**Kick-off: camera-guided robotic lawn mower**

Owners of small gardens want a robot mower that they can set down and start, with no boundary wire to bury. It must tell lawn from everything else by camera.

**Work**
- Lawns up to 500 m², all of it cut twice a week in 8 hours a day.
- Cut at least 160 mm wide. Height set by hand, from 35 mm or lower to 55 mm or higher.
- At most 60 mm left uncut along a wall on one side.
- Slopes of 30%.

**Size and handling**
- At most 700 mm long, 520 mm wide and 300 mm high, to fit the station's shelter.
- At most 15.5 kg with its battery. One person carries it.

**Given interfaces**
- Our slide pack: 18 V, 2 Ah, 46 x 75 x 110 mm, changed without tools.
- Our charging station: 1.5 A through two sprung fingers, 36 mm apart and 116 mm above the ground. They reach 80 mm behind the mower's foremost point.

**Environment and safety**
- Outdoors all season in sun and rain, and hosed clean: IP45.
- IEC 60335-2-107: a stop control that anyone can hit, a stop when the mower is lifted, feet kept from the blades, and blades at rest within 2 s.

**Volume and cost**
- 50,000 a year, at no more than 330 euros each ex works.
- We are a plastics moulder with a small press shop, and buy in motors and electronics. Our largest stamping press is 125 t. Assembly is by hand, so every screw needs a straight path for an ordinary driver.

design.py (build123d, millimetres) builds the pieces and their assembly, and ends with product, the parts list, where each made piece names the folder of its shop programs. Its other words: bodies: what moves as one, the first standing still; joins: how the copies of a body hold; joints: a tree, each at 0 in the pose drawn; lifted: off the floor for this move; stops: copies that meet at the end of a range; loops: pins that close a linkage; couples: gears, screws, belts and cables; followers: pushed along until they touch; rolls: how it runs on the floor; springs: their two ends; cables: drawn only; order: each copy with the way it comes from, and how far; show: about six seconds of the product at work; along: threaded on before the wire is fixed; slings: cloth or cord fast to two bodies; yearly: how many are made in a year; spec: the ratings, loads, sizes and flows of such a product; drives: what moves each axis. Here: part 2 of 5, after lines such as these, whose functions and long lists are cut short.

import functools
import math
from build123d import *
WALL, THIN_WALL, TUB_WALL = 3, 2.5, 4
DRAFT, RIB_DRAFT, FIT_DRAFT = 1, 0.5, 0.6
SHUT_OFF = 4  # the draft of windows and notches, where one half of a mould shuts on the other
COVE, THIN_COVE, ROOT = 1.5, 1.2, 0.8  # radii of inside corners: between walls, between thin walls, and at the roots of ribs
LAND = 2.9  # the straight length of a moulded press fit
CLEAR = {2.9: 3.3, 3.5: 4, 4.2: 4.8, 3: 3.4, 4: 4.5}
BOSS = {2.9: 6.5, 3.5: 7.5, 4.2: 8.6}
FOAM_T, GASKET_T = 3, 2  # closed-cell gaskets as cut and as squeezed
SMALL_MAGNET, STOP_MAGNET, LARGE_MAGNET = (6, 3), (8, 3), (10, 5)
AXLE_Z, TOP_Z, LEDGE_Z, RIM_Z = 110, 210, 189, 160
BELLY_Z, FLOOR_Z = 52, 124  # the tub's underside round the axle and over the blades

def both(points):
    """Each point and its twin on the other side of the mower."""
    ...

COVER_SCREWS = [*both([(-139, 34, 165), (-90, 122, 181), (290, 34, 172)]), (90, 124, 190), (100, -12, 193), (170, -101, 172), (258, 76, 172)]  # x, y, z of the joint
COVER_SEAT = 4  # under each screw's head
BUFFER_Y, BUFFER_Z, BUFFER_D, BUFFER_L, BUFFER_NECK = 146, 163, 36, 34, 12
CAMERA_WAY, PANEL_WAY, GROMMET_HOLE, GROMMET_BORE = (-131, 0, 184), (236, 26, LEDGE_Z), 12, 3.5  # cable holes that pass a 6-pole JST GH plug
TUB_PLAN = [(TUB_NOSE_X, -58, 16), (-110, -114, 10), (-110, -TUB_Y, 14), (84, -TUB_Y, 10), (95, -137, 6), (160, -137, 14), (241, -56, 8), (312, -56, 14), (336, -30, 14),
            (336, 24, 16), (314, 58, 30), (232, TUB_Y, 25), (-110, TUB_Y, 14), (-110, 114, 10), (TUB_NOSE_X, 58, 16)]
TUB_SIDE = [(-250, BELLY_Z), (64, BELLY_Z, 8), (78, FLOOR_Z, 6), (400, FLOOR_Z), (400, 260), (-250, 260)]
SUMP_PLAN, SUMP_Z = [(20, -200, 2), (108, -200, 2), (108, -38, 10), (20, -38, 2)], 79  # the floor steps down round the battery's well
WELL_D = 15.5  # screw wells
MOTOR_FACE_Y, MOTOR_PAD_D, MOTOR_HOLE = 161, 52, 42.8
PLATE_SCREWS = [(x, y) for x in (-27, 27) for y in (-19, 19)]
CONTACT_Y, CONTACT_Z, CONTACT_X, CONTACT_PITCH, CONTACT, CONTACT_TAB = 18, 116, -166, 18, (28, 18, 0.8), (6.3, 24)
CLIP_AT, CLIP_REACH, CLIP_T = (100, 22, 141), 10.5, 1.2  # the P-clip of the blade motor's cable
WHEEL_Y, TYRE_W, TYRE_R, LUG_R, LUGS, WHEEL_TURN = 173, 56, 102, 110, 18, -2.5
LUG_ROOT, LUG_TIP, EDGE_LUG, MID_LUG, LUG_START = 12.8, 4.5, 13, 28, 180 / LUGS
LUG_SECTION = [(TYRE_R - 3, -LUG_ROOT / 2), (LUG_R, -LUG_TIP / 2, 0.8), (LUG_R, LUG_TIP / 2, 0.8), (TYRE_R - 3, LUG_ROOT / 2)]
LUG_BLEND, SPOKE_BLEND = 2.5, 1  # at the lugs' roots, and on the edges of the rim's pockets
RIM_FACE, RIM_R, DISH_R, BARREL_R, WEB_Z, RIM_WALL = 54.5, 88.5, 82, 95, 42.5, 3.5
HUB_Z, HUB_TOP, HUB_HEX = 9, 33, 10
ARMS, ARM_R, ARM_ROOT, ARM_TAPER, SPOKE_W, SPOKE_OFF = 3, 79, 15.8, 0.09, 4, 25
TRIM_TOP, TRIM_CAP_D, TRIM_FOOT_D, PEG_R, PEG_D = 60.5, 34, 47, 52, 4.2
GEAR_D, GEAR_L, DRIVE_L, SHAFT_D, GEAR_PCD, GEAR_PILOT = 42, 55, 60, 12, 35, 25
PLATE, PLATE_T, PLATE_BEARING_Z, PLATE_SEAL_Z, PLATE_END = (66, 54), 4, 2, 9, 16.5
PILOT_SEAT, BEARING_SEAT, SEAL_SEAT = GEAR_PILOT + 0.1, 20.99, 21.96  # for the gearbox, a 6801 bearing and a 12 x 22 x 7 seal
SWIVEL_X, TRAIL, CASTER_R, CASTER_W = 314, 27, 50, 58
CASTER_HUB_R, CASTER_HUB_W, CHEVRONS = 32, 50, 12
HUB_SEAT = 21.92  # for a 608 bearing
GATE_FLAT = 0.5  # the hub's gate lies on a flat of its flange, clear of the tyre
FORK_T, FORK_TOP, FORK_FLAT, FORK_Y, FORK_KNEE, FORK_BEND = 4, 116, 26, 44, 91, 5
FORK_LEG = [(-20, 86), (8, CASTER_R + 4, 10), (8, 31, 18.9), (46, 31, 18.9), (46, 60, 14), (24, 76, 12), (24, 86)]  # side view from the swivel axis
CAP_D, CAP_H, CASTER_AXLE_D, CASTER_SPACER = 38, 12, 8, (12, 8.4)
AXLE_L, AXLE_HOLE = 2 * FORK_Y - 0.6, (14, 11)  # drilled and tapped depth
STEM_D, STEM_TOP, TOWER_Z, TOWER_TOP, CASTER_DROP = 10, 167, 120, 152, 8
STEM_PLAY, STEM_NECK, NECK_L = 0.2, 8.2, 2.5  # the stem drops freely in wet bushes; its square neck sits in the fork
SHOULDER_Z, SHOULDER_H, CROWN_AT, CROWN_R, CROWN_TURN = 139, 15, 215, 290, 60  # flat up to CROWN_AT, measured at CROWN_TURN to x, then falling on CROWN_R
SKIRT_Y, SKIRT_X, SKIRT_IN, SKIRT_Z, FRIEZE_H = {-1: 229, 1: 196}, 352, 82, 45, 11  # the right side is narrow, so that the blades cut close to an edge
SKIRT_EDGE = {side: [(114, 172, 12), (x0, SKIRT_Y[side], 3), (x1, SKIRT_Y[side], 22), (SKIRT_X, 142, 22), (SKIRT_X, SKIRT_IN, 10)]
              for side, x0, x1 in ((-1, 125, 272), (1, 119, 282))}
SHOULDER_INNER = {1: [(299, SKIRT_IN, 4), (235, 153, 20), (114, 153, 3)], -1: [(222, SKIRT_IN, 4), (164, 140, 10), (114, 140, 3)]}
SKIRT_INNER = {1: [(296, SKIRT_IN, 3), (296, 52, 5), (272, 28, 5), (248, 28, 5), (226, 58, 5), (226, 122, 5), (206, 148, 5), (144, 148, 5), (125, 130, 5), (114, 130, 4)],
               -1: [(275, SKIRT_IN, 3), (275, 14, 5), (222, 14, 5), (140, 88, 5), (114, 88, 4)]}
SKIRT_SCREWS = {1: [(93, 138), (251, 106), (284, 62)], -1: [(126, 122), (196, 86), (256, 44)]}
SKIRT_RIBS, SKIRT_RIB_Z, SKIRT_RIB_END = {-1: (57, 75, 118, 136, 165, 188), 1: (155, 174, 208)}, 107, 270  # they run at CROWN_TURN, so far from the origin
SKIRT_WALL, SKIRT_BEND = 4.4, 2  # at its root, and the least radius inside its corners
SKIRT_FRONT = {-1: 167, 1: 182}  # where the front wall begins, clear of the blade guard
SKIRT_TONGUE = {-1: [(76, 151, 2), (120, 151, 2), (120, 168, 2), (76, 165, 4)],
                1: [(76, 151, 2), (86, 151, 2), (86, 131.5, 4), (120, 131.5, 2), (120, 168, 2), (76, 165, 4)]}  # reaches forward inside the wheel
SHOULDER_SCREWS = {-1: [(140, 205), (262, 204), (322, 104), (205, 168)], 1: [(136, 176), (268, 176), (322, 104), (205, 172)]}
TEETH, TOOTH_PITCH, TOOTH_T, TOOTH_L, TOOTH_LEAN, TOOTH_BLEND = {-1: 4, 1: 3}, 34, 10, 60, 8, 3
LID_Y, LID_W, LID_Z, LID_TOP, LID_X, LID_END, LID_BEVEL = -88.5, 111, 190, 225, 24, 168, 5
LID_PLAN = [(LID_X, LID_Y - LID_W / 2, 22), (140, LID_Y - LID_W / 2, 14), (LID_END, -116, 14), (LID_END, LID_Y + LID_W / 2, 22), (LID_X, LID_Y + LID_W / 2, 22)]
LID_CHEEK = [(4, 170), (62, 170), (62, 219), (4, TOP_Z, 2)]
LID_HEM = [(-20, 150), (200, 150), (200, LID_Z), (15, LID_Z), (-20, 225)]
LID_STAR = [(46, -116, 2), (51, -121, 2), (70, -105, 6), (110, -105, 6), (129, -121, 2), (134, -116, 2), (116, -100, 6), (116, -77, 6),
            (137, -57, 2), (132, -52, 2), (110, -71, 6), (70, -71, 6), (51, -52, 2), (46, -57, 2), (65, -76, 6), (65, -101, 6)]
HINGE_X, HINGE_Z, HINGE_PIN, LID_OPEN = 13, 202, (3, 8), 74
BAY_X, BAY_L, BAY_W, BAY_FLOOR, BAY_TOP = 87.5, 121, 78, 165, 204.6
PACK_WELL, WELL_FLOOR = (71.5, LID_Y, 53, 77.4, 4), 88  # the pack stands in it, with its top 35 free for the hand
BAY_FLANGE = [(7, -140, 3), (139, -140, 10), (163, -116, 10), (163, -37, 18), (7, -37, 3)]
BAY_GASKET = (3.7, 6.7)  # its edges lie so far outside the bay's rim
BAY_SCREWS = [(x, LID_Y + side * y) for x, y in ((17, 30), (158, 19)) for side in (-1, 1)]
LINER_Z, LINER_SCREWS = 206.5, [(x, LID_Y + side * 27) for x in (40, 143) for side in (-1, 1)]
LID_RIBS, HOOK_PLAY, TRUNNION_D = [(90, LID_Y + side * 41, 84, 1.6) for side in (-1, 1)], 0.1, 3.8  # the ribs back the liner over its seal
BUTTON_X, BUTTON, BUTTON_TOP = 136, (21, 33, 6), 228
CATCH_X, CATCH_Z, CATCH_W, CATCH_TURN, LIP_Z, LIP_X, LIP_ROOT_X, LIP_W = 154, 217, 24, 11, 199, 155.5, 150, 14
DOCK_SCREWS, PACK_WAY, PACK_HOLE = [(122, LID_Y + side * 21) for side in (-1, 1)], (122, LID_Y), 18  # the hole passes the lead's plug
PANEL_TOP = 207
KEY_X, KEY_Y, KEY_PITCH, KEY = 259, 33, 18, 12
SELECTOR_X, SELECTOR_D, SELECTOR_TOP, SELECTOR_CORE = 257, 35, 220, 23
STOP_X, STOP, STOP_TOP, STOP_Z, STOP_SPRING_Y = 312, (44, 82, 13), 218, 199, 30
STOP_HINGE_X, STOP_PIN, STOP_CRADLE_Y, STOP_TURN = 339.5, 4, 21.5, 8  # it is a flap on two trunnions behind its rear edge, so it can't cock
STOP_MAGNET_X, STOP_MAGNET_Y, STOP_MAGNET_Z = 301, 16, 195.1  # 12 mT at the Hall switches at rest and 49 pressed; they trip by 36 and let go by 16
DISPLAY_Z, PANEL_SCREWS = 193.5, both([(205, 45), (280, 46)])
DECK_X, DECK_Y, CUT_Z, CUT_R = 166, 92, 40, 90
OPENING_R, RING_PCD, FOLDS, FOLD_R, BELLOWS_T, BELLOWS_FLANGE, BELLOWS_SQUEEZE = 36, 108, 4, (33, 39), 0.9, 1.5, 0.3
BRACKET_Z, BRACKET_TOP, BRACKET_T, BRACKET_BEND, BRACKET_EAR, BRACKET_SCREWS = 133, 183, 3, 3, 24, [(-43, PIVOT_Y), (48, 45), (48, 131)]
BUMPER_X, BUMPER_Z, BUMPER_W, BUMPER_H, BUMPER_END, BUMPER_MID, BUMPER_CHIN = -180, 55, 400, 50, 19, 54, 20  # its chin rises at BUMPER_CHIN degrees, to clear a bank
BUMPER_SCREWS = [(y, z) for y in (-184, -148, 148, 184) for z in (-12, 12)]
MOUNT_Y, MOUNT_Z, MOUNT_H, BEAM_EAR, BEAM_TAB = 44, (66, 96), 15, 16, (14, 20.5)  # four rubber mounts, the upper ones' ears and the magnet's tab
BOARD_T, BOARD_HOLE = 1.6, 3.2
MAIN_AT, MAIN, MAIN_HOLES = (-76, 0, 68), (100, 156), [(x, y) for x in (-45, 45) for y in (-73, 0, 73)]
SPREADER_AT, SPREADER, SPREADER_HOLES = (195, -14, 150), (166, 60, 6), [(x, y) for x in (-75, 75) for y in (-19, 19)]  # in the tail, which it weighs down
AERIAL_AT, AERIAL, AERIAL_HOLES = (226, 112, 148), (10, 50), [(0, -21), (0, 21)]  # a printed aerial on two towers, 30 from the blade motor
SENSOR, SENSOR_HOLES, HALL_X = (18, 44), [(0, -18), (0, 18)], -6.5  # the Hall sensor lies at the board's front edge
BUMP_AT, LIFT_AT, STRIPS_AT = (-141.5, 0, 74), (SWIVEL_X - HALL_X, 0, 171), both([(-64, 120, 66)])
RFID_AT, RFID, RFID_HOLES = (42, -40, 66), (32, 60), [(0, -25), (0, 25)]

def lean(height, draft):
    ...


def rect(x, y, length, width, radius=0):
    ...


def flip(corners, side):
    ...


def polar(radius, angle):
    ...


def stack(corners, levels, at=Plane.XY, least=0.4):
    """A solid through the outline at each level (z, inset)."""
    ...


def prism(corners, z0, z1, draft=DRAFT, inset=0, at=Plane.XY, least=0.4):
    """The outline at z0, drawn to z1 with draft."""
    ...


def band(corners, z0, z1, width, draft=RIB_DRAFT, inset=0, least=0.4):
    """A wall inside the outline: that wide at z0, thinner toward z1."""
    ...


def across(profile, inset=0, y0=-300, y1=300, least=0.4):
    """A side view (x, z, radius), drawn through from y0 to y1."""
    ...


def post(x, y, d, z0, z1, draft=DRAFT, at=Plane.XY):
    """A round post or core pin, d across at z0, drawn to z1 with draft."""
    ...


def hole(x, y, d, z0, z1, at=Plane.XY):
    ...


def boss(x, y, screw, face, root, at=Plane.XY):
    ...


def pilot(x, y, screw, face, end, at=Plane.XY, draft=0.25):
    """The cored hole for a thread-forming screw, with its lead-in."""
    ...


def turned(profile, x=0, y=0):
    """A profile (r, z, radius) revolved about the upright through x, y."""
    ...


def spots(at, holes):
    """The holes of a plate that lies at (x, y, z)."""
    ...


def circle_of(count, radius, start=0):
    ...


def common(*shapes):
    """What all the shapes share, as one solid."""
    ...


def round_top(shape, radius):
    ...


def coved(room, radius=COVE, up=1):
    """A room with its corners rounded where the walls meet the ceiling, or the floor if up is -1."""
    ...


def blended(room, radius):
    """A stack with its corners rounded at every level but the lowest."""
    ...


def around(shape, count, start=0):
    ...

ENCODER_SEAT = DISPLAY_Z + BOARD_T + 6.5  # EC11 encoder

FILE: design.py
def make_keypad():
    """Two keys, each on a thin skin in a frame that is glued to the panel; z counts from the panel's underside."""
    board = DISPLAY_Z + BOARD_T - PANEL_TOP + WALL
    with BuildPart() as pad:
        add(prism(rect(0, 0, 40, 20, 3), 0, -1.2, 0))
        add([prism(rect(k * KEY_PITCH / 2, 0, KEY + 3, KEY + 3, 4.5), 0, -0.7, 5) for k in (-1, 1)], mode=Mode.SUBTRACT)
        add([round_top(prism(rect(k * KEY_PITCH / 2, 0, KEY, KEY, 3), -0.8, WALL + 0.5), 0.8) for k in (-1, 1)])
        add([post(k * KEY_PITCH / 2, 0, 4, -1, board + 4.7, 3) for k in (-1, 1)])  # the switches are 4.3 high
    return pad.part


KNOB_Z = PANEL_TOP + 1.5
GATE_RELIEF, RELIEF_TOP = 0.8, 8.6  # the ring's bore is opened round the knob's gate


def make_selector_knob():
    height = SELECTOR_TOP - KNOB_Z
    with BuildPart() as knob:
        add(turned([(0, 0), (5, 0), (5.2, height - 2.5), (SELECTOR_CORE / 2 - 2.1, height - 2.5),
                    (SELECTOR_CORE / 2 - 2, height - 5), (SELECTOR_CORE / 2, height - 5), (SELECTOR_CORE / 2, height - 5 + LAND),
                    (SELECTOR_CORE / 2 - 0.1, height, 0.8), (0, height)]))
        add([post(0, 0, 6.03, 1.2, ENCODER_SEAT + 15 - KNOB_Z, FIT_DRAFT), hole(0, 0, 6.3, 0, 1.2)], mode=Mode.SUBTRACT)  # for a slit 6 mm shaft with 18 teeth, which bite deeper than drawn
    return knob.part


def make_selector_ring():
    height, r, core = SELECTOR_TOP - KNOB_Z, SELECTOR_D / 2, SELECTOR_CORE / 2
    with BuildPart() as ring:
        add(turned([(r - 2, 0), (r, 0), (r - 0.15, height - 3.5), (r - 4, height - 0.3),
                    (core + 0.2, height - 0.3), (core + 0.13, RELIEF_TOP), (core + GATE_RELIEF, RELIEF_TOP - GATE_RELIEF / 2),
                    (core + GATE_RELIEF + 0.1, height - 4.7), (r - 2.2, height - 5, 0.5)]))
    return ring.part


def stop_body(w):
    return stack(rect(0, 0, *STOP), [(STOP_Z - w, w), (STOP_TOP - 3.5 - w / 2, w + 0.3), (STOP_TOP - w, 3.8 + w / 2)])


def make_stop_button():
    """x counts from its middle. Pressed, the seats of its magnets land on the cover."""
    seat, hinge = STOP_MAGNET_Z + STOP_MAGNET[1], STOP_HINGE_X - STOP_X
    with BuildPart() as button:
        add(stop_body(0))
        # lugs under the panel's collar, and the hinge
        add([prism(rect(0, side * (STOP[1] / 2 + 0.5), 14, 4, 1), STOP_Z, STOP_Z + 2) for side in (-1, 1)])
        add([prism(rect(hinge - 3.5, side * (STOP_CRADLE_Y - 5.5), 7, 8, 0.5), STOP_Z, STOP_Z + 1.9) for side in (-1, 1)])
        add(hole(hinge, STOP_Z, STOP_PIN, -STOP_CRADLE_Y - 2, STOP_CRADLE_Y + 2, Plane.XZ))
        add(blended(stop_body(THIN_WALL), THIN_COVE), mode=Mode.SUBTRACT)
        add([post(x, y, 4.6, STOP_TOP - THIN_WALL - 5, STOP_TOP - 1, -RIB_DRAFT) for x, y in both([(0, STOP_SPRING_Y)])])
        for x, y in both([(STOP_MAGNET_X - STOP_X, STOP_MAGNET_Y)]):
            add(post(x, y, 11.5, STOP_MAGNET_Z, STOP_TOP - 1, -RIB_DRAFT))
            add([post(x, y, STOP_MAGNET[0] + 0.25, STOP_MAGNET_Z, seat, FIT_DRAFT), post(x, y, 7.2, seat, STOP_TOP - THIN_WALL, FIT_DRAFT)], mode=Mode.SUBTRACT)
    return button.part


def make_trim_grommet():
    """Holds a peg of the wheel trim in the rim."""
    r = GROMMET_HOLE / 2
    with BuildPart() as grommet:
        add(turned([(GROMMET_BORE / 2, -WALL - 2), (r - 0.5, -WALL - 2), (r + 0.8, -WALL), (r + 0.25, -WALL), (r + 0.25, 0), (r + 2, 0), (r + 2, 2, 0.8), (GROMMET_BORE / 2, 2)]))
    return grommet.part


def make_grommet():
    """Slit, so that it goes round a lead whose plug has passed the hole; hole and lead squeeze it by 9%, which shuts the slit."""
    with BuildPart() as grommet:
        add(make_trim_grommet())
        add(prism(rect(GROMMET_HOLE / 2, 0, GROMMET_HOLE, 0.6), 3, -WALL - 3, 0), mode=Mode.SUBTRACT)
    return grommet.part


def make_corner_buffer():
    """A soft dome, buttoned into the cover's nose; z points forward."""
    r = BUFFER_D / 2
    with BuildPart() as buffer:
        add(turned([(0, -WALL - 4), (BUFFER_NECK / 2 - 0.5, -WALL - 4), (BUFFER_NECK / 2 + 1.5, -WALL),
                    (BUFFER_NECK / 2 - 0.2, -WALL), (BUFFER_NECK / 2 - 0.2, 0), (r, 0), (r - 0.5, BUFFER_L, r - 1), (0, BUFFER_L)]))
        add(post(0, 0, 7, -WALL - 4, BUFFER_L - 12), mode=Mode.SUBTRACT)
    return buffer.part


# ---------------------------------------------------------------- Battery bay

def lid_body(w):
    cap = stack(LID_PLAN, [(LID_Z - 5, w - 0.1), (LID_TOP - LID_BEVEL - w / 2, w + 0.5), (LID_TOP - w, LID_BEVEL + w / 2)])
    cheek = common(prism(rect(30, LID_Y, 80, LID_W, 2 + 1.5 * w), LID_Z - 5, LID_TOP, inset=w + 0.2),
                   across([(x - 20 * bool(w) * (x < 10), z - 3.1 * bool(w) * (x < 10), *r) for x, z, *r in LID_CHEEK], w))
    return blended(cap, w / 2).fuse(coved(cheek, w / 2)).clean()


def hinge_pins(d, reach=0):
    """Bores for the two hinge pins, from the lid's sides inward."""
    return [hole(HINGE_X, HINGE_Z, d, -(LID_Y + side * (LID_W / 2 + 1 + reach)), -(LID_Y + side * (LID_W / 2 - 4)), Plane.XZ) for side in (-1, 1)]


TRUNNION_SEAT = CATCH_Z - TRUNNION_D / 2 - 0.05


def trunnion_y():
    return [LID_Y + side * (CATCH_W / 2 + 3) for side in (-1, 1)]


def make_lid():
    with BuildPart() as lid:
        add(lid_body(0))
        add([lid_body(WALL), across(LID_HEM), prism(LID_STAR, LID_TOP - 1.2, LID_TOP + 1, -10)], mode=Mode.SUBTRACT)
        add([boss(x, y, 2.9, LINER_Z + THIN_WALL, LID_TOP - 2) for x, y in LINER_SCREWS])
        add([prism(rect(CATCH_X, y, 10, 2.4, 0.5), TRUNNION_SEAT, LID_TOP - 2, -DRAFT) for y in trunnion_y()])  # bearings of the catch
        add([prism(rect(*rib), LINER_Z + THIN_WALL, LID_TOP - 2, -RIB_DRAFT) for rib in LID_RIBS])
        fillet(lid.edges(Select.NEW), ROOT)
        add(across([(CATCH_X - 2.2, CATCH_Z - 3), (CATCH_X + 2.2, CATCH_Z - 3), (CATCH_X + 2.1, CATCH_Z + 2.1, 2), (CATCH_X - 2.1, CATCH_Z + 2.1, 2)], 0, LID_Y - 20, LID_Y + 20),
            mode=Mode.SUBTRACT)
        add([pilot(x, y, 2.9, LINER_Z + THIN_WALL, LID_TOP - WALL) for x, y in LINER_SCREWS], mode=Mode.SUBTRACT)
        add([prism(rect(BUTTON_X - 0.5, LID_Y, BUTTON[0] + 1, *BUTTON[1:]), LID_TOP - WALL - 1, LID_TOP + 1, 0, -0.5), *hinge_pins(HINGE_PIN[0] + 0.25)], mode=Mode.SUBTRACT)
    return lid.part


def bay_rim():
    return rect(BAY_X, LID_Y, BAY_L, BAY_W, 12)


def make_lid_liner():
    """Closes the bay, seats the catch's spring and holds its trunnions up."""
    top = LINER_Z + THIN_WALL
    with BuildPart() as liner:
        add(prism(bay_rim(), LINER_Z, top, inset=-5))
        add([prism(rect(CATCH_X - 1, y, 10, 3, 0.5), LINER_Z, TRUNNION_SEAT) for y in trunnion_y()])
        add(post(BUTTON_X, LID_Y, 4.4, top - 1, top + 3))
        with Locations(*[(x, y, top) for x, y in LINER_SCREWS]):
            Hole(CLEAR[2.9] / 2, THIN_WALL)
    return liner.part


def make_lid_seal():
    with BuildPart() as seal:
        add(band(bay_rim(), 0, FOAM_T, 5, 0, -4.5))
    return seal.part


def catch_window():
    """Over the hook; it leans less on the leg's side, to keep the leg thick."""
    hook = LIP_Z - HOOK_PLAY
    return common(prism(rect(LIP_X - 0.25, LID_Y, 6.5, 12), hook, CATCH_Z + 3, -SHUT_OFF), prism(rect(LIP_X - 8, LID_Y, 20, 20), hook, CATCH_Z + 3, -2))


def make_catch():
    """Pressing the button swings the hook back from under the bay's lip."""
    leg_x = LIP_X + 3.25
    with BuildPart() as catch:
        add(round_top(prism(rect(BUTTON_X, LID_Y, *BUTTON), CATCH_Z, BUTTON_TOP, 2), 1.5))
        add(prism(rect(BUTTON_X - BUTTON[0] / 2 - 1, LID_Y, 6, 10, 1), CATCH_Z, LID_TOP - WALL, 2))  # toe under the lid
        add(prism(rect(152.5, LID_Y, 16, CATCH_W, 1), CATCH_Z, CATCH_Z + 2))
        add(prism(rect(leg_x, LID_Y, 3.5, CATCH_W - 4, 0.5), CATCH_Z, LIP_Z - 3.8))
        add([hole(CATCH_X, CATCH_Z, TRUNNION_D, -LID_Y - side * 8, -LID_Y - side * (CATCH_W / 2 + 5.5), Plane.XZ) for side in (-1, 1)])
        add(across([(LIP_X - 1.4, LIP_Z - HOOK_PLAY), (LIP_X - 2.6, LIP_Z - 1), (LIP_X - 2.5, LIP_Z - 1.5), (LIP_X + 0.5, LIP_Z - 3.8), (leg_x, LIP_Z - 3.8), (leg_x, LIP_Z - HOOK_PLAY)],
                   0, LID_Y - 5, LID_Y + 5))
        add([coved(prism(rect(BUTTON_X, LID_Y, *BUTTON), CATCH_Z - 1, BUTTON_TOP - 2.2, 2, 2), THIN_COVE), catch_window()], mode=Mode.SUBTRACT)
        add(post(BUTTON_X, LID_Y, 4.4, BUTTON_TOP - 1, BUTTON_TOP - 5))
    return catch.part


def bay_room(w):
    """The basin for the hand and the well for the pack, w inside their outer faces."""
    basin = prism(bay_rim(), BAY_FLOOR - THIN_WALL + w, BAY_TOP + 1, -DRAFT, w - THIN_WALL)
    return coved(basin, THIN_COVE, -1).fuse(coved(pack_well(w), THIN_COVE, -1)).clean()


def pack_well(w):
    return prism(rect(*PACK_WELL), BAY_FLOOR - 1 + w, WELL_FLOOR - THIN_WALL + w, FIT_DRAFT, w - THIN_WALL)


def lug_y():
    return [LID_Y + side * (LID_W / 2 - WALL - 3.6) for side in (-1, 1)]


def lug_bores(d, reach=0):
    return [hole(HINGE_X, HINGE_Z, d, -(y + side * (4 + reach)), -(y - side * 3), Plane.XZ) for side, y in zip((-1, 1), lug_y())]


def make_battery_bay():
    """Holds the pack, with the lid's hinge lugs and the lip for its catch."""
    seat = LEDGE_Z + GASKET_T
    with BuildPart() as bay:
        add([prism(bay_rim(), seat, WELL_FLOOR - THIN_WALL - 1, inset=-3.3), prism(bay_rim(), seat, BAY_TOP, inset=-3.3)])
        add(coved(prism(BAY_FLANGE, BAY_FLOOR - THIN_WALL, WELL_FLOOR - 10, 0).cut(pack_well(0)), THIN_COVE), mode=Mode.SUBTRACT)
        add(prism(BAY_FLANGE, seat, seat + WALL))
        fillet([edge for face in bay.faces().filter_by(Plane.XY) for wire in face.inner_wires() for edge in wire.edges()], ROOT)
        add([post(x, y, BOSS[2.9], seat, z) for x, y in BAY_SCREWS for z in (LEDGE_Z, seat + 11)])  # their feet set the gasket's squeeze
        add([common(prism(rect(HINGE_X + 0.5, y, 11, 4.6), seat, HINGE_Z + 5), across([(7, seat), (20, seat), (17.5, HINGE_Z + 4.5, 4.3), (8.5, HINGE_Z + 4.5, 4.3)]))
             for y in lug_y()])
        add(across([(LIP_ROOT_X, LIP_Z), (LIP_X, LIP_Z), (LIP_X - 0.1, LIP_Z + 1), (LIP_ROOT_X, BAY_TOP - 0.2)], 0, LID_Y - LIP_W / 2, LID_Y + LIP_W / 2))
        add([bay_room(THIN_WALL), *lug_bores(HINGE_PIN[0] - 0.05)], mode=Mode.SUBTRACT)
        add([boss(x, y, 2.9, BAY_FLOOR - 9, BAY_FLOOR - 1) for x, y in DOCK_SCREWS])
        add([pilot(x, y, 2.9, LEDGE_Z, seat + 8.5) for x, y in BAY_SCREWS] + [pilot(x, y, 2.9, BAY_FLOOR, BAY_FLOOR - 7.5) for x, y in DOCK_SCREWS], mode=Mode.SUBTRACT)
        with Locations((*PACK_WAY, BAY_FLOOR)):
            CounterBoreHole(PACK_HOLE / 2, 11.6, 1.15, THIN_WALL)  # the dock's lead, in a 20 x 1.5 O-ring
    return bay.part


def make_bay_gasket():
    with BuildPart() as gasket:
        add(band(bay_rim(), 0, FOAM_T, BAY_GASKET[1] - BAY_GASKET[0], 0, -BAY_GASKET[1]))
    return gasket.part


# ---------------------------------------------------------------- Shoulders and skirts

def crown(drop, side):
    """All that lies under the shoulder's top, lowered by drop."""
    top, run = SHOULDER_Z - drop, 170
    end = (CROWN_AT + run, top - CROWN_R + math.sqrt(CROWN_R ** 2 - run ** 2))
    edge = Wire([Edge.make_line((0, top), (CROWN_AT, top)), Edge.make_tangent_arc((CROWN_AT, top), (1, 0), end),
                 *Wire.make_polygon([end, (end[0], 0), (0, 0), (0, top)], close=False).edges()])
    return Solid.extrude(Face(edge).moved(Pos(0, 0, -400)), (0, 0, 800)).moved(Rot(0, 0, side * CROWN_TURN) * Plane.XZ.location)


def crown_z(x, y):
    along = x * math.cos(math.radians(CROWN_TURN)) + abs(y) * math.sin(math.radians(CROWN_TURN))
    return SHOULDER_Z - CROWN_R + math.sqrt(CROWN_R ** 2 - max(0, along - CROWN_AT) ** 2)


def shoulder_seat(x, y):
    """Height at which a shoulder's boss stands on the skirt."""
    return round(crown_z(x, y) - SHOULDER_H + 2, 1)


def shoulder_body(side, w):
    return common(prism(flip(SKIRT_EDGE[side] + SHOULDER_INNER[side], side), 90, SHOULDER_Z + 1, inset=w - 0.3, least=0.4 + w / 2), crown(w, side)).solid()


def shoulder(side):
    with BuildPart() as part:
        add(shoulder_body(side, 0))
        fillet([edge for edge in part.edges() if all(abs(p.Z - crown_z(p.X, p.Y)) < 0.01
                                                     for p in edge.positions((0, 0.5,
                                                         1))) and abs(edge.position_at(0.5).Z - SHOULDER_Z) + abs(abs((edge % 0.5).X) - math.sin(math.radians(CROWN_TURN))) > 1e-4],
               1.2)
        add([coved(shoulder_body(side, THIN_WALL), THIN_COVE), crown(SHOULDER_H, side)], mode=Mode.SUBTRACT)
        add([common(boss(x, side * y, 3.5, shoulder_seat(x, y), SHOULDER_Z), crown(1, side)) for x, y in SHOULDER_SCREWS[side]])
        add([pilot(x, side * y, 3.5, shoulder_seat(x, y), shoulder_seat(x, y) + 10) for x, y in SHOULDER_SCREWS[side]], mode=Mode.SUBTRACT)
    return part.part


def make_left_shoulder():
    return shoulder(-1)


def make_right_shoulder():
    return shoulder(1)


def comb_edge(y, side):
    """How far back the skirt reaches at y."""
    (x0, y0, _), (x1, y1, _) = SKIRT_EDGE[side][2:4]
    return min(x1, x0 + (x1 - x0) * (y - y0) / (y1 - y0))


def comb(side, w):
    """The room that the teeth stand in: their backs lean forward toward the grass."""
    return stack(flip([*SKIRT_EDGE[side][:4], (SKIRT_X, 0, 10), (114, 0, 10)], side),
                 [(SHOULDER_Z - SHOULDER_H, w + 0.2), (96, w + 0.5), (SKIRT_Z + 10, w + 0.5 + lean(41, TOOTH_LEAN)), (SKIRT_Z - 1, 1.5 * w + 18)])


def tooth_y(k):
    return SKIRT_IN + 0.3 + TOOTH_T / 2 + k * TOOTH_PITCH


def tooth_flanks(k, side, w):
    front = max(comb_edge(tooth_y(k), side) - TOOTH_L - 20 * (k == 0), 272 + 10 * (side > 0))
    return prism(rect(front + 60, side * tooth_y(k), 120, TOOTH_T, 1), SHOULDER_Z - SHOULDER_H, SKIRT_Z - 1 + w, RIB_DRAFT, 0.8 * w, least=0.4 + w / 3)


def tooth(k, side, w):
    """A hollow tooth, open at the top, w inside its faces."""
    return common(tooth_flanks(k, side, w), comb(side, w))


def tooth_root(k, side):
    """The blends from a tooth's flanks into the frieze."""
    y, flank = tooth_y(k), TOOTH_T / 2 - 0.4
    hem = lambda v: crown_z(comb_edge(y + v, side) - 2, y + v) - SHOULDER_H - FRIEZE_H
    left, right = [[(y + way * (flank + 7), hem(way * flank) + 7), (y + way * (flank + 7), hem(way * (flank + 7)) + 1.5), (y + way * flank, hem(way * flank) - 0.3, TOOTH_BLEND),
                    (y + way * (flank - 0.6), hem(way * flank) - 9)] for way in (-1, 1)]
    return prism([(side * v, *rest) for v, *rest in left + right[::-1]], comb_edge(y, side) - 20, SKIRT_X + 1, 0, at=Plane.YZ)


def skirt_rooms(side):
    """Under the top plate: between the walls and the teeth, and inboard of the front wall."""
    top, ceiling = SHOULDER_Z - SHOULDER_H, crown(SHOULDER_H + WALL, side)
    walls = prism(flip([*SKIRT_EDGE[side][:4], (SKIRT_X, 0, 10), (114, 0, 10)], side), top, 60, -RIB_DRAFT, SKIRT_WALL, least=SKIRT_BEND)
    return [coved(common(walls, ceiling).cut(*[tooth_flanks(k, side, 0) for k in range(TEETH[side])])),
            common(prism(flip(rect(114, SKIRT_FRONT[side] - 60, 30, 120), side), top, 60, -DRAFT), ceiling)]


def skirt(side):
    top = SHOULDER_Z - SHOULDER_H
    plan = flip(SKIRT_EDGE[side] + SKIRT_INNER[side], side)
    rim = flip([*SKIRT_EDGE[side], (40, SKIRT_IN, 3), (114, 120, 3)], side)
    with BuildPart() as part:
        # side wall and front wall, down to the grass
        add(band(rim, top, SKIRT_Z, SKIRT_WALL, least=SKIRT_BEND))
        add(common(across([(100, 130), (100, 84), (138, SKIRT_Z + 1, 6), (260, SKIRT_Z + 1, 5), (312, 130)]),
                   prism(flip(rect(230, SKIRT_FRONT[side] + 40, 300, 80), side), top + 1, 30, DRAFT)),
            mode=Mode.INTERSECT)
        # frieze over the comb, and the top plate
        add(common(band(rim, top, 70, SKIRT_WALL).cut(crown(SHOULDER_H + FRIEZE_H, side)), prism(flip(rect(325, 160, 110, 200), side), top + 1, 30, DRAFT)))
        add(prism(plan, top, 70, RIB_DRAFT).cut(crown(SHOULDER_H + 2 * WALL, side), *skirt_rooms(side)))
        add(prism(flip(SKIRT_TONGUE[side], side), top, top - WALL, RIB_DRAFT))
        add(prism(rect(101, side * 154, 46, 2.4, 1), top - 1, top - 10, FIT_DRAFT))  # rib under the tongue
        fillet(part.edges(Select.NEW), ROOT)
        ribs = [prism(rect(SKIRT_RIB_END - 90, -side * offset, 180, 2.4, 1), top, SKIRT_RIB_Z, FIT_DRAFT).rotate(Axis.Z, side * CROWN_TURN) for offset in SKIRT_RIBS[side]]
        between = common(prism(rect(200, 0, 500, 600), top, 30, 0), crown(SHOULDER_H + WALL - 0.05, side)).cut(*ribs)
        add(prism(plan, top, 70, DRAFT, 1).cut(coved(between, ROOT)))
        # teeth that comb the grass
        add([tooth(k, side, 0) for k in range(TEETH[side])])
        add([common(tooth_root(k, side), band(rim, top, 60, 3.6, inset=0.5), comb(side, 0.1)) for k in range(TEETH[side])])
        add(post(*flip(SHOULDER_SCREWS[side], side)[1], 17, top, SKIRT_Z + 8))
        add([coved(tooth(k, side, WALL), THIN_COVE, -1) for k in range(TEETH[side])], mode=Mode.SUBTRACT)
        add(crown(SHOULDER_H, side), mode=Mode.INTERSECT)
        add([post(x, side * y, 10, shoulder_seat(x, y), shoulder_seat(x, y) - 4.5, -DRAFT) for x, y in SHOULDER_SCREWS[side]])
        add([post(x, side * y, 9.6, shoulder_seat(x, y) - 4, SKIRT_Z, -RIB_DRAFT) for x, y in SHOULDER_SCREWS[side]], mode=Mode.SUBTRACT)
        add([hole(x, y, 11, top - WALL - 1, top + 1) for x, y, _ in COVER_SCREWS], mode=Mode.SUBTRACT)  # the driver's way to the cover's screws
        add([hole(x, side * y, CLEAR[3.5], 90, top + 3) for x, y in SHOULDER_SCREWS[side]] + [hole(x, side * y, CLEAR[4.2], top - 5, top + 1) for x, y in SKIRT_SCREWS[side]],
            mode=Mode.SUBTRACT)
    return part.part


def make_left_skirt():
    return skirt(-1)


def make_right_skirt():
    return skirt(1)


# ---------------------------------------------------------------- Bumper; z points forward from its back

BUMPER_AT = Plane((BUMPER_X, 0, BUMPER_Z), (0, -1, 0), (-1, 0, 0))


def bumper_body(w):
    half = BUMPER_W / 2 + 10
    bow = [(-half, -10), (half, -10), (half, BUMPER_END - 2), (95, BUMPER_MID, 200), (-95, BUMPER_MID, 200), (-half, BUMPER_END - 2)]
    chin = [(BUMPER_H, -10), (BUMPER_H, BUMPER_END + 50), (lean(50, BUMPER_CHIN) - BUMPER_H / 2, BUMPER_END + 50), (-lean(29, BUMPER_CHIN) - BUMPER_H / 2, BUMPER_END - 29)]
    return common(prism(rect(0, 0, BUMPER_W, BUMPER_H, 14), -w, BUMPER_MID + 1, 2, w), across(bow, w), prism(chin, -half, half, 0, w, Plane.YZ))


def bumper_notches():
    """For the beam's tab and ears."""
    return [prism(rect(y, BUMPER_H / 2, width + 1, 12), 2 * WALL + 0.5, -1, -SHUT_OFF) for y, width in ((0, BEAM_TAB[0]), (-MOUNT_Y, BEAM_EAR + 4), (MOUNT_Y, BEAM_EAR + 4))]


def make_bumper():
    with BuildPart() as bumper:
        add(bumper_body(0))
        add([bumper_body(WALL), *bumper_notches()], mode=Mode.SUBTRACT)
        inside = [post(y, z, BOSS[3.5], 2 * WALL, BUMPER_MID, -RIB_DRAFT) for y, z in BUMPER_SCREWS]
        inside += [prism(rect(y, 0, 1.8, BUMPER_H), 2 * WALL, BUMPER_MID, -RIB_DRAFT) for y in (-166, -126, -98, -70, -20, 20, 70, 98, 126, 166)]
        add([common(feature, bumper_body(1)) for feature in inside])
        add([pilot(y, z, 3.5, 2 * WALL, 21 if abs(y) > 160 else 32.5, draft=FIT_DRAFT) for y, z in BUMPER_SCREWS], mode=Mode.SUBTRACT)
    return bumper.part


BEAM_H = BUMPER_H - 2 * WALL - 1.2
BEAM_TAB_Y = BEAM_H / 2 + 2 * WALL  # the tab's upper face
MOUNT_HOLES = [(side * MOUNT_Y, z - BUMPER_Z) for z in MOUNT_Z for side in (-1, 1)]


def beam_outline(tab=()):
    plate, half, top = rect(0, 0, BUMPER_W - 2 * WALL - 1.2, BEAM_H, 10.4), BEAM_EAR / 2, MOUNT_Z[1] - BUMPER_Z + BEAM_EAR / 2
    first, second = [[(x + half, BEAM_H / 2, 1.5), (x + half, top, 6), (x - half, top, 6), (x - half, BEAM_H / 2, 1.5)] for x in (MOUNT_Y, -MOUNT_Y)]
    return [*plate[:3], *first, *tab, *second, plate[3]]


def make_bumper_beam():
    """Its tab carries the bump magnet towards the sensor in the tub's nose."""
    section = [(0, 2 * WALL), (BEAM_TAB_Y, 2 * WALL, 2 * WALL), (BEAM_TAB_Y, -BEAM_TAB[1]), (BEAM_TAB_Y - WALL, -BEAM_TAB[1]), (BEAM_TAB_Y - WALL, WALL, WALL), (0, WALL)]
    with BuildPart() as beam:
        add([prism(beam_outline(), WALL, 2 * WALL, 0), prism(section, -BEAM_TAB[0] / 2, BEAM_TAB[0] / 2, 0, at=Plane.YZ)])
        with Locations(*BUMPER_SCREWS):
            Hole(CLEAR[3.5] / 2)
        with Locations(*MOUNT_HOLES):
            Hole(CLEAR[4] / 2)
    return beam.part


# ---------------------------------------------------------------- Drive wheels

def star(grow):
    """Three tapered arms, the first along y."""
    root = ARM_ROOT + grow
    tip, crotch = root - ARM_TAPER * ARM_R, root / (math.sin(math.pi / 3) + ARM_TAPER / 2)
    corners = [(tip, ARM_R + grow, 2.5), (-tip, ARM_R + grow, 2.5), (*polar(crotch, 150), 2)]
    return [(*tuple(Vector(x, y).rotate(Axis.Z, k * 360 / ARMS))[:2], r) for k in range(ARMS) for x, y, r in corners]


def rim_dish():
    return turned([(0, WEB_Z), (DISH_R - 9, WEB_Z, 4), (DISH_R + 9, 2 * RIM_FACE - WEB_Z), (0, 2 * RIM_FACE - WEB_Z)])


def rim_outside():
    """The faces that the tyre is moulded on, from the rim's face to the end of its barrel."""
    return [(RIM_R, RIM_FACE), (RIM_R + 0.1, RIM_FACE - RIM_WALL + 1), (RIM_R + 1.1, RIM_FACE - RIM_WALL), (BARREL_R - 0.5, RIM_FACE - RIM_WALL, 1.5), (BARREL_R, 2)]


def rim_keys():
    return around(prism(rect(BARREL_R, 0, 3.6, 3.6, 0.5), 2, RIM_FACE - 8, 0.6), LUGS, LUG_START)

def make_rim():
    back, inner = WEB_Z - RIM_WALL, BARREL_R - RIM_WALL
    beside = lambda v: (ARM_ROOT + 1.2 + WALL + 0.2 + 0.42 * v) / 0.91  # the wall round the trim, seen from between two arms
    near, far, crotch, notch = SPOKE_OFF - SPOKE_W / 2, SPOKE_OFF + SPOKE_W / 2, beside(11), 11
    pockets = [[(crotch, -notch, 8), (beside(near), -near, 3), (100, -near, 1), (100, near, 1), (beside(near), near, 3), (crotch, notch, 8)]]
    pockets += [flip([(beside(far), far, 1), (100, far, 1), (beside(75), 75, 1)], side) for side in (-1, 1)]
    with BuildPart() as rim:
        add(turned([(0, HUB_Z), (9, HUB_Z), (9.3, HUB_TOP - RIM_WALL, COVE), (15.3, HUB_TOP - RIM_WALL),
                    (15.5, back, COVE), (DISH_R - 7.5, back), (DISH_R + 1, RIM_FACE - 4), (RIM_R - 3, RIM_FACE - 4, COVE),
                    (RIM_R - 2.7, RIM_FACE - 7), (inner - 0.5, RIM_FACE - 7, COVE), (inner, 2), *rim_outside()[::-1], (0, RIM_FACE)]))
        hollows = [coved(common(prism(pocket, RIM_FACE + 4, WEB_Z - 0.5, least=1), rim_dish()), ROOT, -1) for pocket in pockets]
        add([copy for hollow in hollows for copy in around(hollow, ARMS, 30)], mode=Mode.SUBTRACT)
        add(prism(star(1.2 + WALL), RIM_FACE - 1, back))
        seat = prism(star(1.2), RIM_FACE + 1, WEB_Z).fuse(post(0, 0, TRIM_FOOT_D + 2.4, RIM_FACE + 1, WEB_Z))
        add([coved(seat, ROOT, -1), coved(post(0, 0, 24, WEB_Z + 1, HUB_TOP), COVE, -1)], mode=Mode.SUBTRACT)
        fillet([edge for wire in rim.faces().sort_by(Axis.Z)[-1].inner_wires() for edge in wire.edges()], SPOKE_BLEND)
        # ribs behind the web, and keys for the tyre
        rib_side = [(8, HUB_Z + 2), (14, HUB_Z + 2), (60, 26), (inner + 1, 26), (inner + 1, RIM_FACE - 6), (RIM_R - 2, RIM_FACE - 6), (RIM_R - 2, RIM_FACE - 3),
                    (DISH_R + 0.8, RIM_FACE - 3), (DISH_R - 8, back + 0.5), (15, back + 0.5), (14, HUB_TOP - 2), (8, HUB_TOP - 2)]
        rib = common(prism(rect(50, 0, 85, 2.9), RIM_FACE, HUB_Z, FIT_DRAFT), across(rib_side))
        flank = [(1.1, back - 2), (1.35, back + 0.05, 1), (4, back + 0.1), (4, back + 1)]  # the radius at a rib's root
        root = prism([(-y, *rest) for y, *rest in flank[::-1]] + flank, 15, DISH_R - 8, 0, at=Plane.YZ)
        add(around(rib, 2 * ARMS) + around(root, 2 * ARMS) + rim_keys())
        with BuildSketch():
            RegularPolygon((HUB_HEX + 0.1) / 2, 6, major_radius=False)
        extrude(amount=WEB_Z, mode=Mode.SUBTRACT)
        with Locations(*[(x, y, WEB_Z) for x, y in circle_of(ARMS, PEG_R, 90)]):
            CounterBoreHole(GROMMET_HOLE / 2, GROMMET_HOLE / 2 + 2.5, RIM_WALL - WALL, RIM_WALL + 1)
    return rim.part


def rim_envelope():
    """The rim as the tyre's mould holds it: solid, with its keys."""
    return turned([(0, RIM_FACE), *rim_outside(), (0, 2)]).fuse(*rim_keys()).clean()


def lug(z0, z1, slope0, slope1):
    """A tread block from z0 to z1 across the tyre; its ends slope by so much. Its flanks have draft away from the tyre's middle."""
    middle = TYRE_W / 2
    places = [z0, middle, z1] if z0 < middle < z1 else [z0, z1]
    root = [(TYRE_R - 3, LUG_ROOT / 2 + 3), (TYRE_R - 1.2, LUG_ROOT / 2 + 3), (TYRE_R - 0.4, LUG_ROOT / 2 - 1, LUG_BLEND)]
    block = stack([*flip(root, -1), *LUG_SECTION[1:3], *root[::-1]], [(z, lean(z - middle, FIT_DRAFT)) for z in places])
    return common(block, across([(TYRE_R - 4, z0 - 0.01), (LUG_R + 1, z0 + slope0), (LUG_R + 1, z1 - slope1), (TYRE_R - 4, z1 + 0.01)]))


def make_tyre():
    with BuildPart() as tyre:
        add(turned([(BARREL_R - 3, 0), (TYRE_R - 0.8, 0, 1.5), (TYRE_R, TYRE_W / 2), (TYRE_R - 0.8, TYRE_W, 1.5),
                    (RIM_R + 0.3, TYRE_W), (RIM_R, RIM_FACE), (RIM_R - 1, RIM_FACE - 1), (BARREL_R - 3.1, 2)]))
        add(around(lug(0.3, EDGE_LUG + 3, 1, 5), LUGS, LUG_START) + around(lug(TYRE_W - EDGE_LUG - 3, TYRE_W - 0.3, 5, 1), LUGS, LUG_START))
        add(around(lug((TYRE_W - MID_LUG) / 2 - 3, (TYRE_W + MID_LUG) / 2 + 3, 5, 5), LUGS))
        add(rim_envelope(), mode=Mode.SUBTRACT)
    return tyre.part


def trim_body(w):
    arms = common(prism(star(0), WEB_Z - w, TRIM_TOP, 6, w - lean(w, 6), least=0.4 + w / 2), turned([(0, 30), (90, 30), (90, RIM_FACE + 0.5 - 2 * w), (0, TRIM_TOP - 1.5 - 2 * w)]))
    cap = turned([(0, WEB_Z - w), (TRIM_FOOT_D / 2 - w, WEB_Z - w), (TRIM_CAP_D / 2 - w, TRIM_TOP - w, 1.5), (0, TRIM_TOP - w)])
    return cap.fuse(coved(arms, w / 2)).clean()


def make_wheel_trim():
    with BuildPart() as trim:
        add(trim_body(0))
        groove = common(prism([(-4.2, 22, 1), (4.2, 22, 1), (2.8, ARM_R + 3, 1), (-2.8, ARM_R + 3, 1)], TRIM_TOP, 50, 8),
                        turned([(0, TRIM_TOP - 4), (90, RIM_FACE + 0.4), (90, 70), (0, 70)]))
        add([trim_body(2), *around(groove, ARMS)], mode=Mode.SUBTRACT)
        add([turned([(0, WEB_Z - 7), (PEG_D / 2 - 0.7, WEB_Z - 7), (PEG_D / 2, WEB_Z - 5.5), (PEG_D / 2 + 0.1, WEB_Z + 2), (PEG_D / 2 + 0.6, WEB_Z + 3),
                     (PEG_D / 2 + 0.8, RIM_FACE - 1), (0, RIM_FACE - 1)], x, y)
             for x, y in circle_of(ARMS, PEG_R, 90)])
    return trim.part


def plate_casting():
    """Its seats are cored with stock to machine."""
    core = [(0, 0), (PILOT_SEAT / 2 - 0.3, 0), (PILOT_SEAT / 2 - 0.5, PLATE_BEARING_Z - 0.3), (BEARING_SEAT / 2 - 0.3, PLATE_BEARING_Z - 0.3),
            (BEARING_SEAT / 2 - 0.6, PLATE_BEARING_Z + 4.7), (9.45, PLATE_BEARING_Z + 4.7),
            (9.3, PLATE_SEAL_Z + 0.3), (SEAL_SEAT / 2 - 0.7, PLATE_SEAL_Z + 0.3), (SEAL_SEAT / 2 - 0.3, PLATE_END), (0, PLATE_END)]
    with BuildPart() as plate:
        add(prism(rect(0, 0, *PLATE, 7), 0, PLATE_T, 2))
        add(post(0, 0, 27.6, PLATE_T - 1, PLATE_END, 1.5))
        add(around(common(prism(rect(20, 0, 15, 2.6), PLATE_T - 1, PLATE_END, 2), across([(12, 0), (27, 0), (27, PLATE_T), (12, PLATE_END - 2)])), 4, 45))
        add([turned(core), turned([(22.35, 0), (24.55, 0), (24.45, 1.15), (22.45, 1.15)])], mode=Mode.SUBTRACT)  # the groove is for a 45 x 1.5 O-ring
    return plate.part


def make_motor_plate():
    """Carries a gear motor, its outer bearing and its seal; z runs outward from the gearbox's face."""
    with BuildPart() as plate:
        add(plate_casting())
        add([hole(0, 0, PILOT_SEAT, 0, PLATE_BEARING_Z), hole(0, 0, BEARING_SEAT, 0, PLATE_BEARING_Z + 5), hole(0, 0, SEAL_SEAT, PLATE_END, PLATE_SEAL_Z)], mode=Mode.SUBTRACT)
        add([post(0, 0, SEAL_SEAT + 0.8, PLATE_END, PLATE_END - 1, 45), post(0, 0, BEARING_SEAT + 0.8, PLATE_BEARING_Z, PLATE_BEARING_Z + 1, 45)], mode=Mode.SUBTRACT)  # lead-ins
        with Locations(*circle_of(4, GEAR_PCD / 2)):
            Hole(CLEAR[4] / 2)
        with Locations(*PLATE_SCREWS):
            Hole(CLEAR[4.2] / 2)
    return plate.part


# ---------------------------------------------------------------- Caster

def fork_line():
    """The outer face of one half of the fork, seen from behind: (y, z)."""
    return [(FORK_FLAT, FORK_TOP), (FORK_Y, FORK_KNEE), (FORK_Y, 20)]


def fork_socket():
    """For the stem's neck."""
    return rect(0, 0, STEM_NECK + 0.15, STEM_NECK + 0.15)


def make_caster_fork():
    """x counts from the swivel axis."""
    half = [(y, z, FORK_BEND + FORK_T) for y, z in fork_line()[:2]] + [(FORK_Y, 0)]
    section = [*half, *[(-y, *rest) for y, *rest in half[::-1]]]
    with BuildPart() as fork:
        add(prism(section, -40, 60, 0, at=Plane.YZ))
        add(prism(section, -41, 61, 0, FORK_T, Plane.YZ), mode=Mode.SUBTRACT)
        add(across([(FORK_LEG[0][0], 130), *FORK_LEG, (FORK_LEG[-1][0], 130)]), mode=Mode.INTERSECT)
        add([prism(fork_socket(), FORK_TOP - 5, FORK_TOP + 1, 0), hole(TRAIL, CASTER_R, CASTER_AXLE_D + 0.15, -60, 60, Plane.XZ)], mode=Mode.SUBTRACT)
    return fork.part


STEM_GROOVE = TOWER_TOP + 1 + CASTER_DROP


def stem_profile():
    r, foot = (STEM_D - STEM_PLAY) / 2, FORK_TOP - 15.5
    return [(0, foot), (3.4, foot), (4, foot + 0.8), (4, FORK_TOP), (8, FORK_TOP), (8, TOWER_Z - 1), (r, TOWER_Z - 1),
            (r, STEM_GROOVE), (4, STEM_GROOVE), (4, STEM_GROOVE + 1.05), (r, STEM_GROOVE + 1.05),
            (r, STEM_TOP - 0.5), (r - 0.5, STEM_TOP), (3.05, STEM_TOP), (3.05, STEM_TOP - 3), (0, STEM_TOP - 3)]


def make_caster_stem():
    """The fork holds it by its square neck while the M8 nut is tightened; a groove for an E-clip and a seat for the lift magnet at the top."""
    with BuildPart() as stem:
        add(turned(stem_profile()))
        add(prism(rect(0, 0, STEM_NECK, STEM_NECK), FORK_TOP - NECK_L, FORK_TOP, 0))
    return stem.part


def make_stem_cap():
    """Stretched over the caster's tower, it keeps out what creeps up the stem; the lift sensor's board keeps it on."""
    foot, top = TOWER_TOP - 6, STEM_TOP + 1
    with BuildPart() as cap:
        add(turned([(9.3, foot), (11.2, foot), (10.8, top + 1.6, 1.5), (0, top + 1.6), (0, top), (9.05, top, 0.5)]))
    return cap.part


def hub_moulding():
    """Its seat is cored with stock to machine."""
    half, r, floor = CASTER_HUB_W / 2, CASTER_HUB_R, CASTER_HUB_W / 2 - 6
    with BuildPart() as hub:
        add(turned([(9.5, 0), (9.8, half - 7), (HUB_SEAT / 2 - 0.4, half - 7), (HUB_SEAT / 2 - 0.3, half - 0.9), (11.4, half), (13.8, half),
                    (14, floor, 1), (r - 7, floor, 1), (r - 5.5, half - 1.5), (r - 4, half - 1.5, ROOT), (r - 3.8, half), (r - 0.1, half, 0.8),
                    (r, half - 3), (r - 2, half - 3, ROOT), (r - 2.3, 0), (r - 5.2, 0), (r - 5.5, floor - 3, COVE), (12.8, floor - 3, COVE), (12.5, 0)]))
        add(prism(rect(r - GATE_FLAT + 5, 0, 10, 20), half - 3.5, half + 1, -DRAFT), mode=Mode.SUBTRACT)
    return hub.part


def make_caster_hub():
    """One of two halves that meet in the tyre; z counts from the wheel's middle. The spacers hold the bearing against its shoulder."""
    with BuildPart() as hub:
        add(hub_moulding())
        add(hole(0, 0, HUB_SEAT, CASTER_HUB_W / 2, CASTER_HUB_W / 2 - 7), mode=Mode.SUBTRACT)
    return hub.part


def caster_crown(sink):
    """The tyre's outside: a domed tread between bulging side walls, sunk by so much."""
    half, edge = CASTER_W / 2 - sink, CASTER_HUB_W / 2 - sink
    wall = [(CASTER_HUB_R - 1, edge - 0.5), (CASTER_HUB_R, edge + 1.5), (CASTER_R - 13 - sink, half + 0.5, 5), (CASTER_R - 4.5 - sink, half - 5.5, 14 - sink)]
    return turned([*wall, (CASTER_R + 0.9 - sink, 0, 45 - sink), *flip(wall[::-1], -1)])


def make_caster_tyre():
    half, r = CASTER_HUB_W / 2, CASTER_HUB_R
    bore = [(r + 1, half + 5), (r, half - 3), (r - 2.2, half - 3, ROOT), (r - 2.5, 0.5)]
    with BuildPart() as tyre:
        add(caster_crown(0))
        for side in (-1, 1):
            chevron = prism(flip([(-5.5, -4), (-1.5, -4), (5.5, 11), (2.5, 22), (-1, 22), (1.5, 11.5)], side), 40, 55, 0, at=Plane.YZ)
            add(around(chevron, CHEVRONS // 2, 30 + side * 15), mode=Mode.SUBTRACT)
        add(caster_crown(0.7))
        add(turned([(0, CASTER_W), *bore, *flip(bore[::-1], -1), (0, -CASTER_W)]), mode=Mode.SUBTRACT)
    return tyre.part


def make_caster_axle():
    """Tapped M4 at both ends."""
    half, (depth, thread) = AXLE_L / 2, AXLE_HOLE
    bore = [(0, 0), (2, 0), (2, thread), (1.65, thread), (1.65, depth - 0.6), (0.1, depth), (0, depth)]
    with BuildPart() as axle:
        Cylinder(CASTER_AXLE_D / 2, AXLE_L)
        chamfer(axle.edges().filter_by(GeomType.CIRCLE), 0.5)
        add([turned([(r, side * (half - z)) for r, z in bore]) for side in (-1, 1)], mode=Mode.SUBTRACT)
    return axle.part


def make_axle_cap():
    r = CAP_D / 2
    with BuildPart() as cap:
        add(turned([(2.25, 0), (6, 0), (6.3, 5.5, 1), (8.6, CAP_H - 3, 1), (r - 3.4, CAP_H - 3, 1), (r - 3, 0), (r, 0),
                    (r - 0.3, CAP_H, 2.2), (11.3, CAP_H), (11, CAP_H - 0.8), (4.6, CAP_H - 0.8), (4.4, CAP_H - 5), (2.4, CAP_H - 5)]))
        add(around(prism(rect(15, 0, 5, 2.6, 1.2), CAP_H - 1, CAP_H + 1, -10), 5, 50), mode=Mode.SUBTRACT)
    return cap.part


# ---------------------------------------------------------------- Chassis tub

MOTOR_FACES = [Plane((0, side * MOTOR_FACE_Y, AXLE_Z), (-side, 0, 0), (0, side, 0)) for side in (-1, 1)]
CONTACT_FACES = [Plane((CONTACT_X, side * CONTACT_Y, CONTACT_Z), (0, -1, 0), (-1, 0, 0)) for side in (-1, 1)]
MOUNT_FACES = [Plane((BUMPER_X - WALL + MOUNT_H, side * MOUNT_Y, z), (0, -1, 0), (-1, 0, 0)) for z in MOUNT_Z for side in (-1, 1)]
CONTACT_HOLES = [(side * CONTACT_PITCH / 2, 0) for side in (-1, 1)]
TAB_Y = CONTACT[1] / 2 + 1.5 * CONTACT[2]  # the contact's tab, above its middle
TAB_WINDOW, TAB_WALL_Z = rect(0, TAB_Y, CONTACT_TAB[0] + 4, 4.8, 2), -9.5  # in the nose, whose face lies so far behind the contact
RING_HOLES = circle_of(4, RING_PCD / 2, 60)
RING_SCREWS = [(DECK_X + x, DECK_Y + y) for x, y in RING_HOLES]
CLIP_SCREW = (CLIP_AT[0], CLIP_AT[1] + CLIP_REACH, CLIP_AT[2])
SKIRT_BOSSES = flip(SKIRT_SCREWS[-1], -1) + SKIRT_SCREWS[1]
BOARD_BOSSES = spots(MAIN_AT, MAIN_HOLES) + spots(RFID_AT, RFID_HOLES) + [spot for at in (BUMP_AT, *STRIPS_AT) for spot in spots(at, SENSOR_HOLES)]
HIGH_BOSSES = spots(LIFT_AT, SENSOR_HOLES) + spots(AERIAL_AT, AERIAL_HOLES)
TOWERS = [*[(x, y, BRACKET_Z, 4.2) for x, y in BRACKET_SCREWS], *[(*spot, 3.5) for spot in spots(SPREADER_AT, SPREADER_HOLES)],
          *[(*spot, 2.9) for spot in HIGH_BOSSES]]
TOWER_GRIP = 11.5


@functools.cache
def tub_body(w):
    sump = prism(SUMP_PLAN, FLOOR_Z + 20, SUMP_Z + w, inset=w - 1)
    sump = sump.fillet(6 - w, sump.faces().sort_by(Axis.Z)[0].edges())
    floors = across(TUB_SIDE, w)
    both_floors = floors.fuse(sump).clean()
    return common(prism(TUB_PLAN, RIM_Z, BELLY_Z - 1, inset=w), both_floors.fillet(TUB_WALL / 2 + w, new_edges(floors, sump, combined=both_floors)))


def tub_room():
    """Inside the tub, with the corners between its floors and walls rounded."""
    walls = prism(TUB_PLAN, RIM_Z, BELLY_Z - 1, inset=TUB_WALL, least=TUB_WALL / 2 + 0.5)
    sump = prism(SUMP_PLAN, FLOOR_Z + 20, SUMP_Z + TUB_WALL, inset=TUB_WALL - 1, least=TUB_WALL / 2 + 0.5)
    return [coved(common(walls, floor), TUB_WALL / 2, -1) for floor in (across(TUB_SIDE, TUB_WALL), sump)]


def wells(w):
    """The screw wells and the hollow towers as solids, w inside their walls."""
    cones = [post(x, y, WELL_D - 1.8 * w, z - w * COVER_SEAT / WALL, BELLY_Z - 2, -DRAFT) for x, y, z in COVER_SCREWS]
    return cones + [post(x, y, BOSS[screw] + 5 - 1.8 * w, z - TOWER_GRIP + 0.5 - w, BELLY_Z - 2, -RIB_DRAFT) for x, y, z, screw in TOWERS]


def tub_side_holes():
    return [[post(0, 0, MOTOR_HOLE, 1, -20, FIT_DRAFT, face), *[pilot(x, y, 4.2, 0, -13.3, face) for x, y in PLATE_SCREWS]] for face in MOTOR_FACES]


def tub_front_holes():
    holes = [shape for face in MOUNT_FACES for shape in (hole(0, 0, 4.98, 0, -8, face), hole(0, 0, 4.4, -7, -11.5, face))]  # M4 inserts
    holes += [pilot(x, y, 3.5, 0, -10, face) for face in CONTACT_FACES for x, y in CONTACT_HOLES]
    return holes + [prism(TAB_WINDOW, 0, -16, FIT_DRAFT, at=face) for face in CONTACT_FACES]
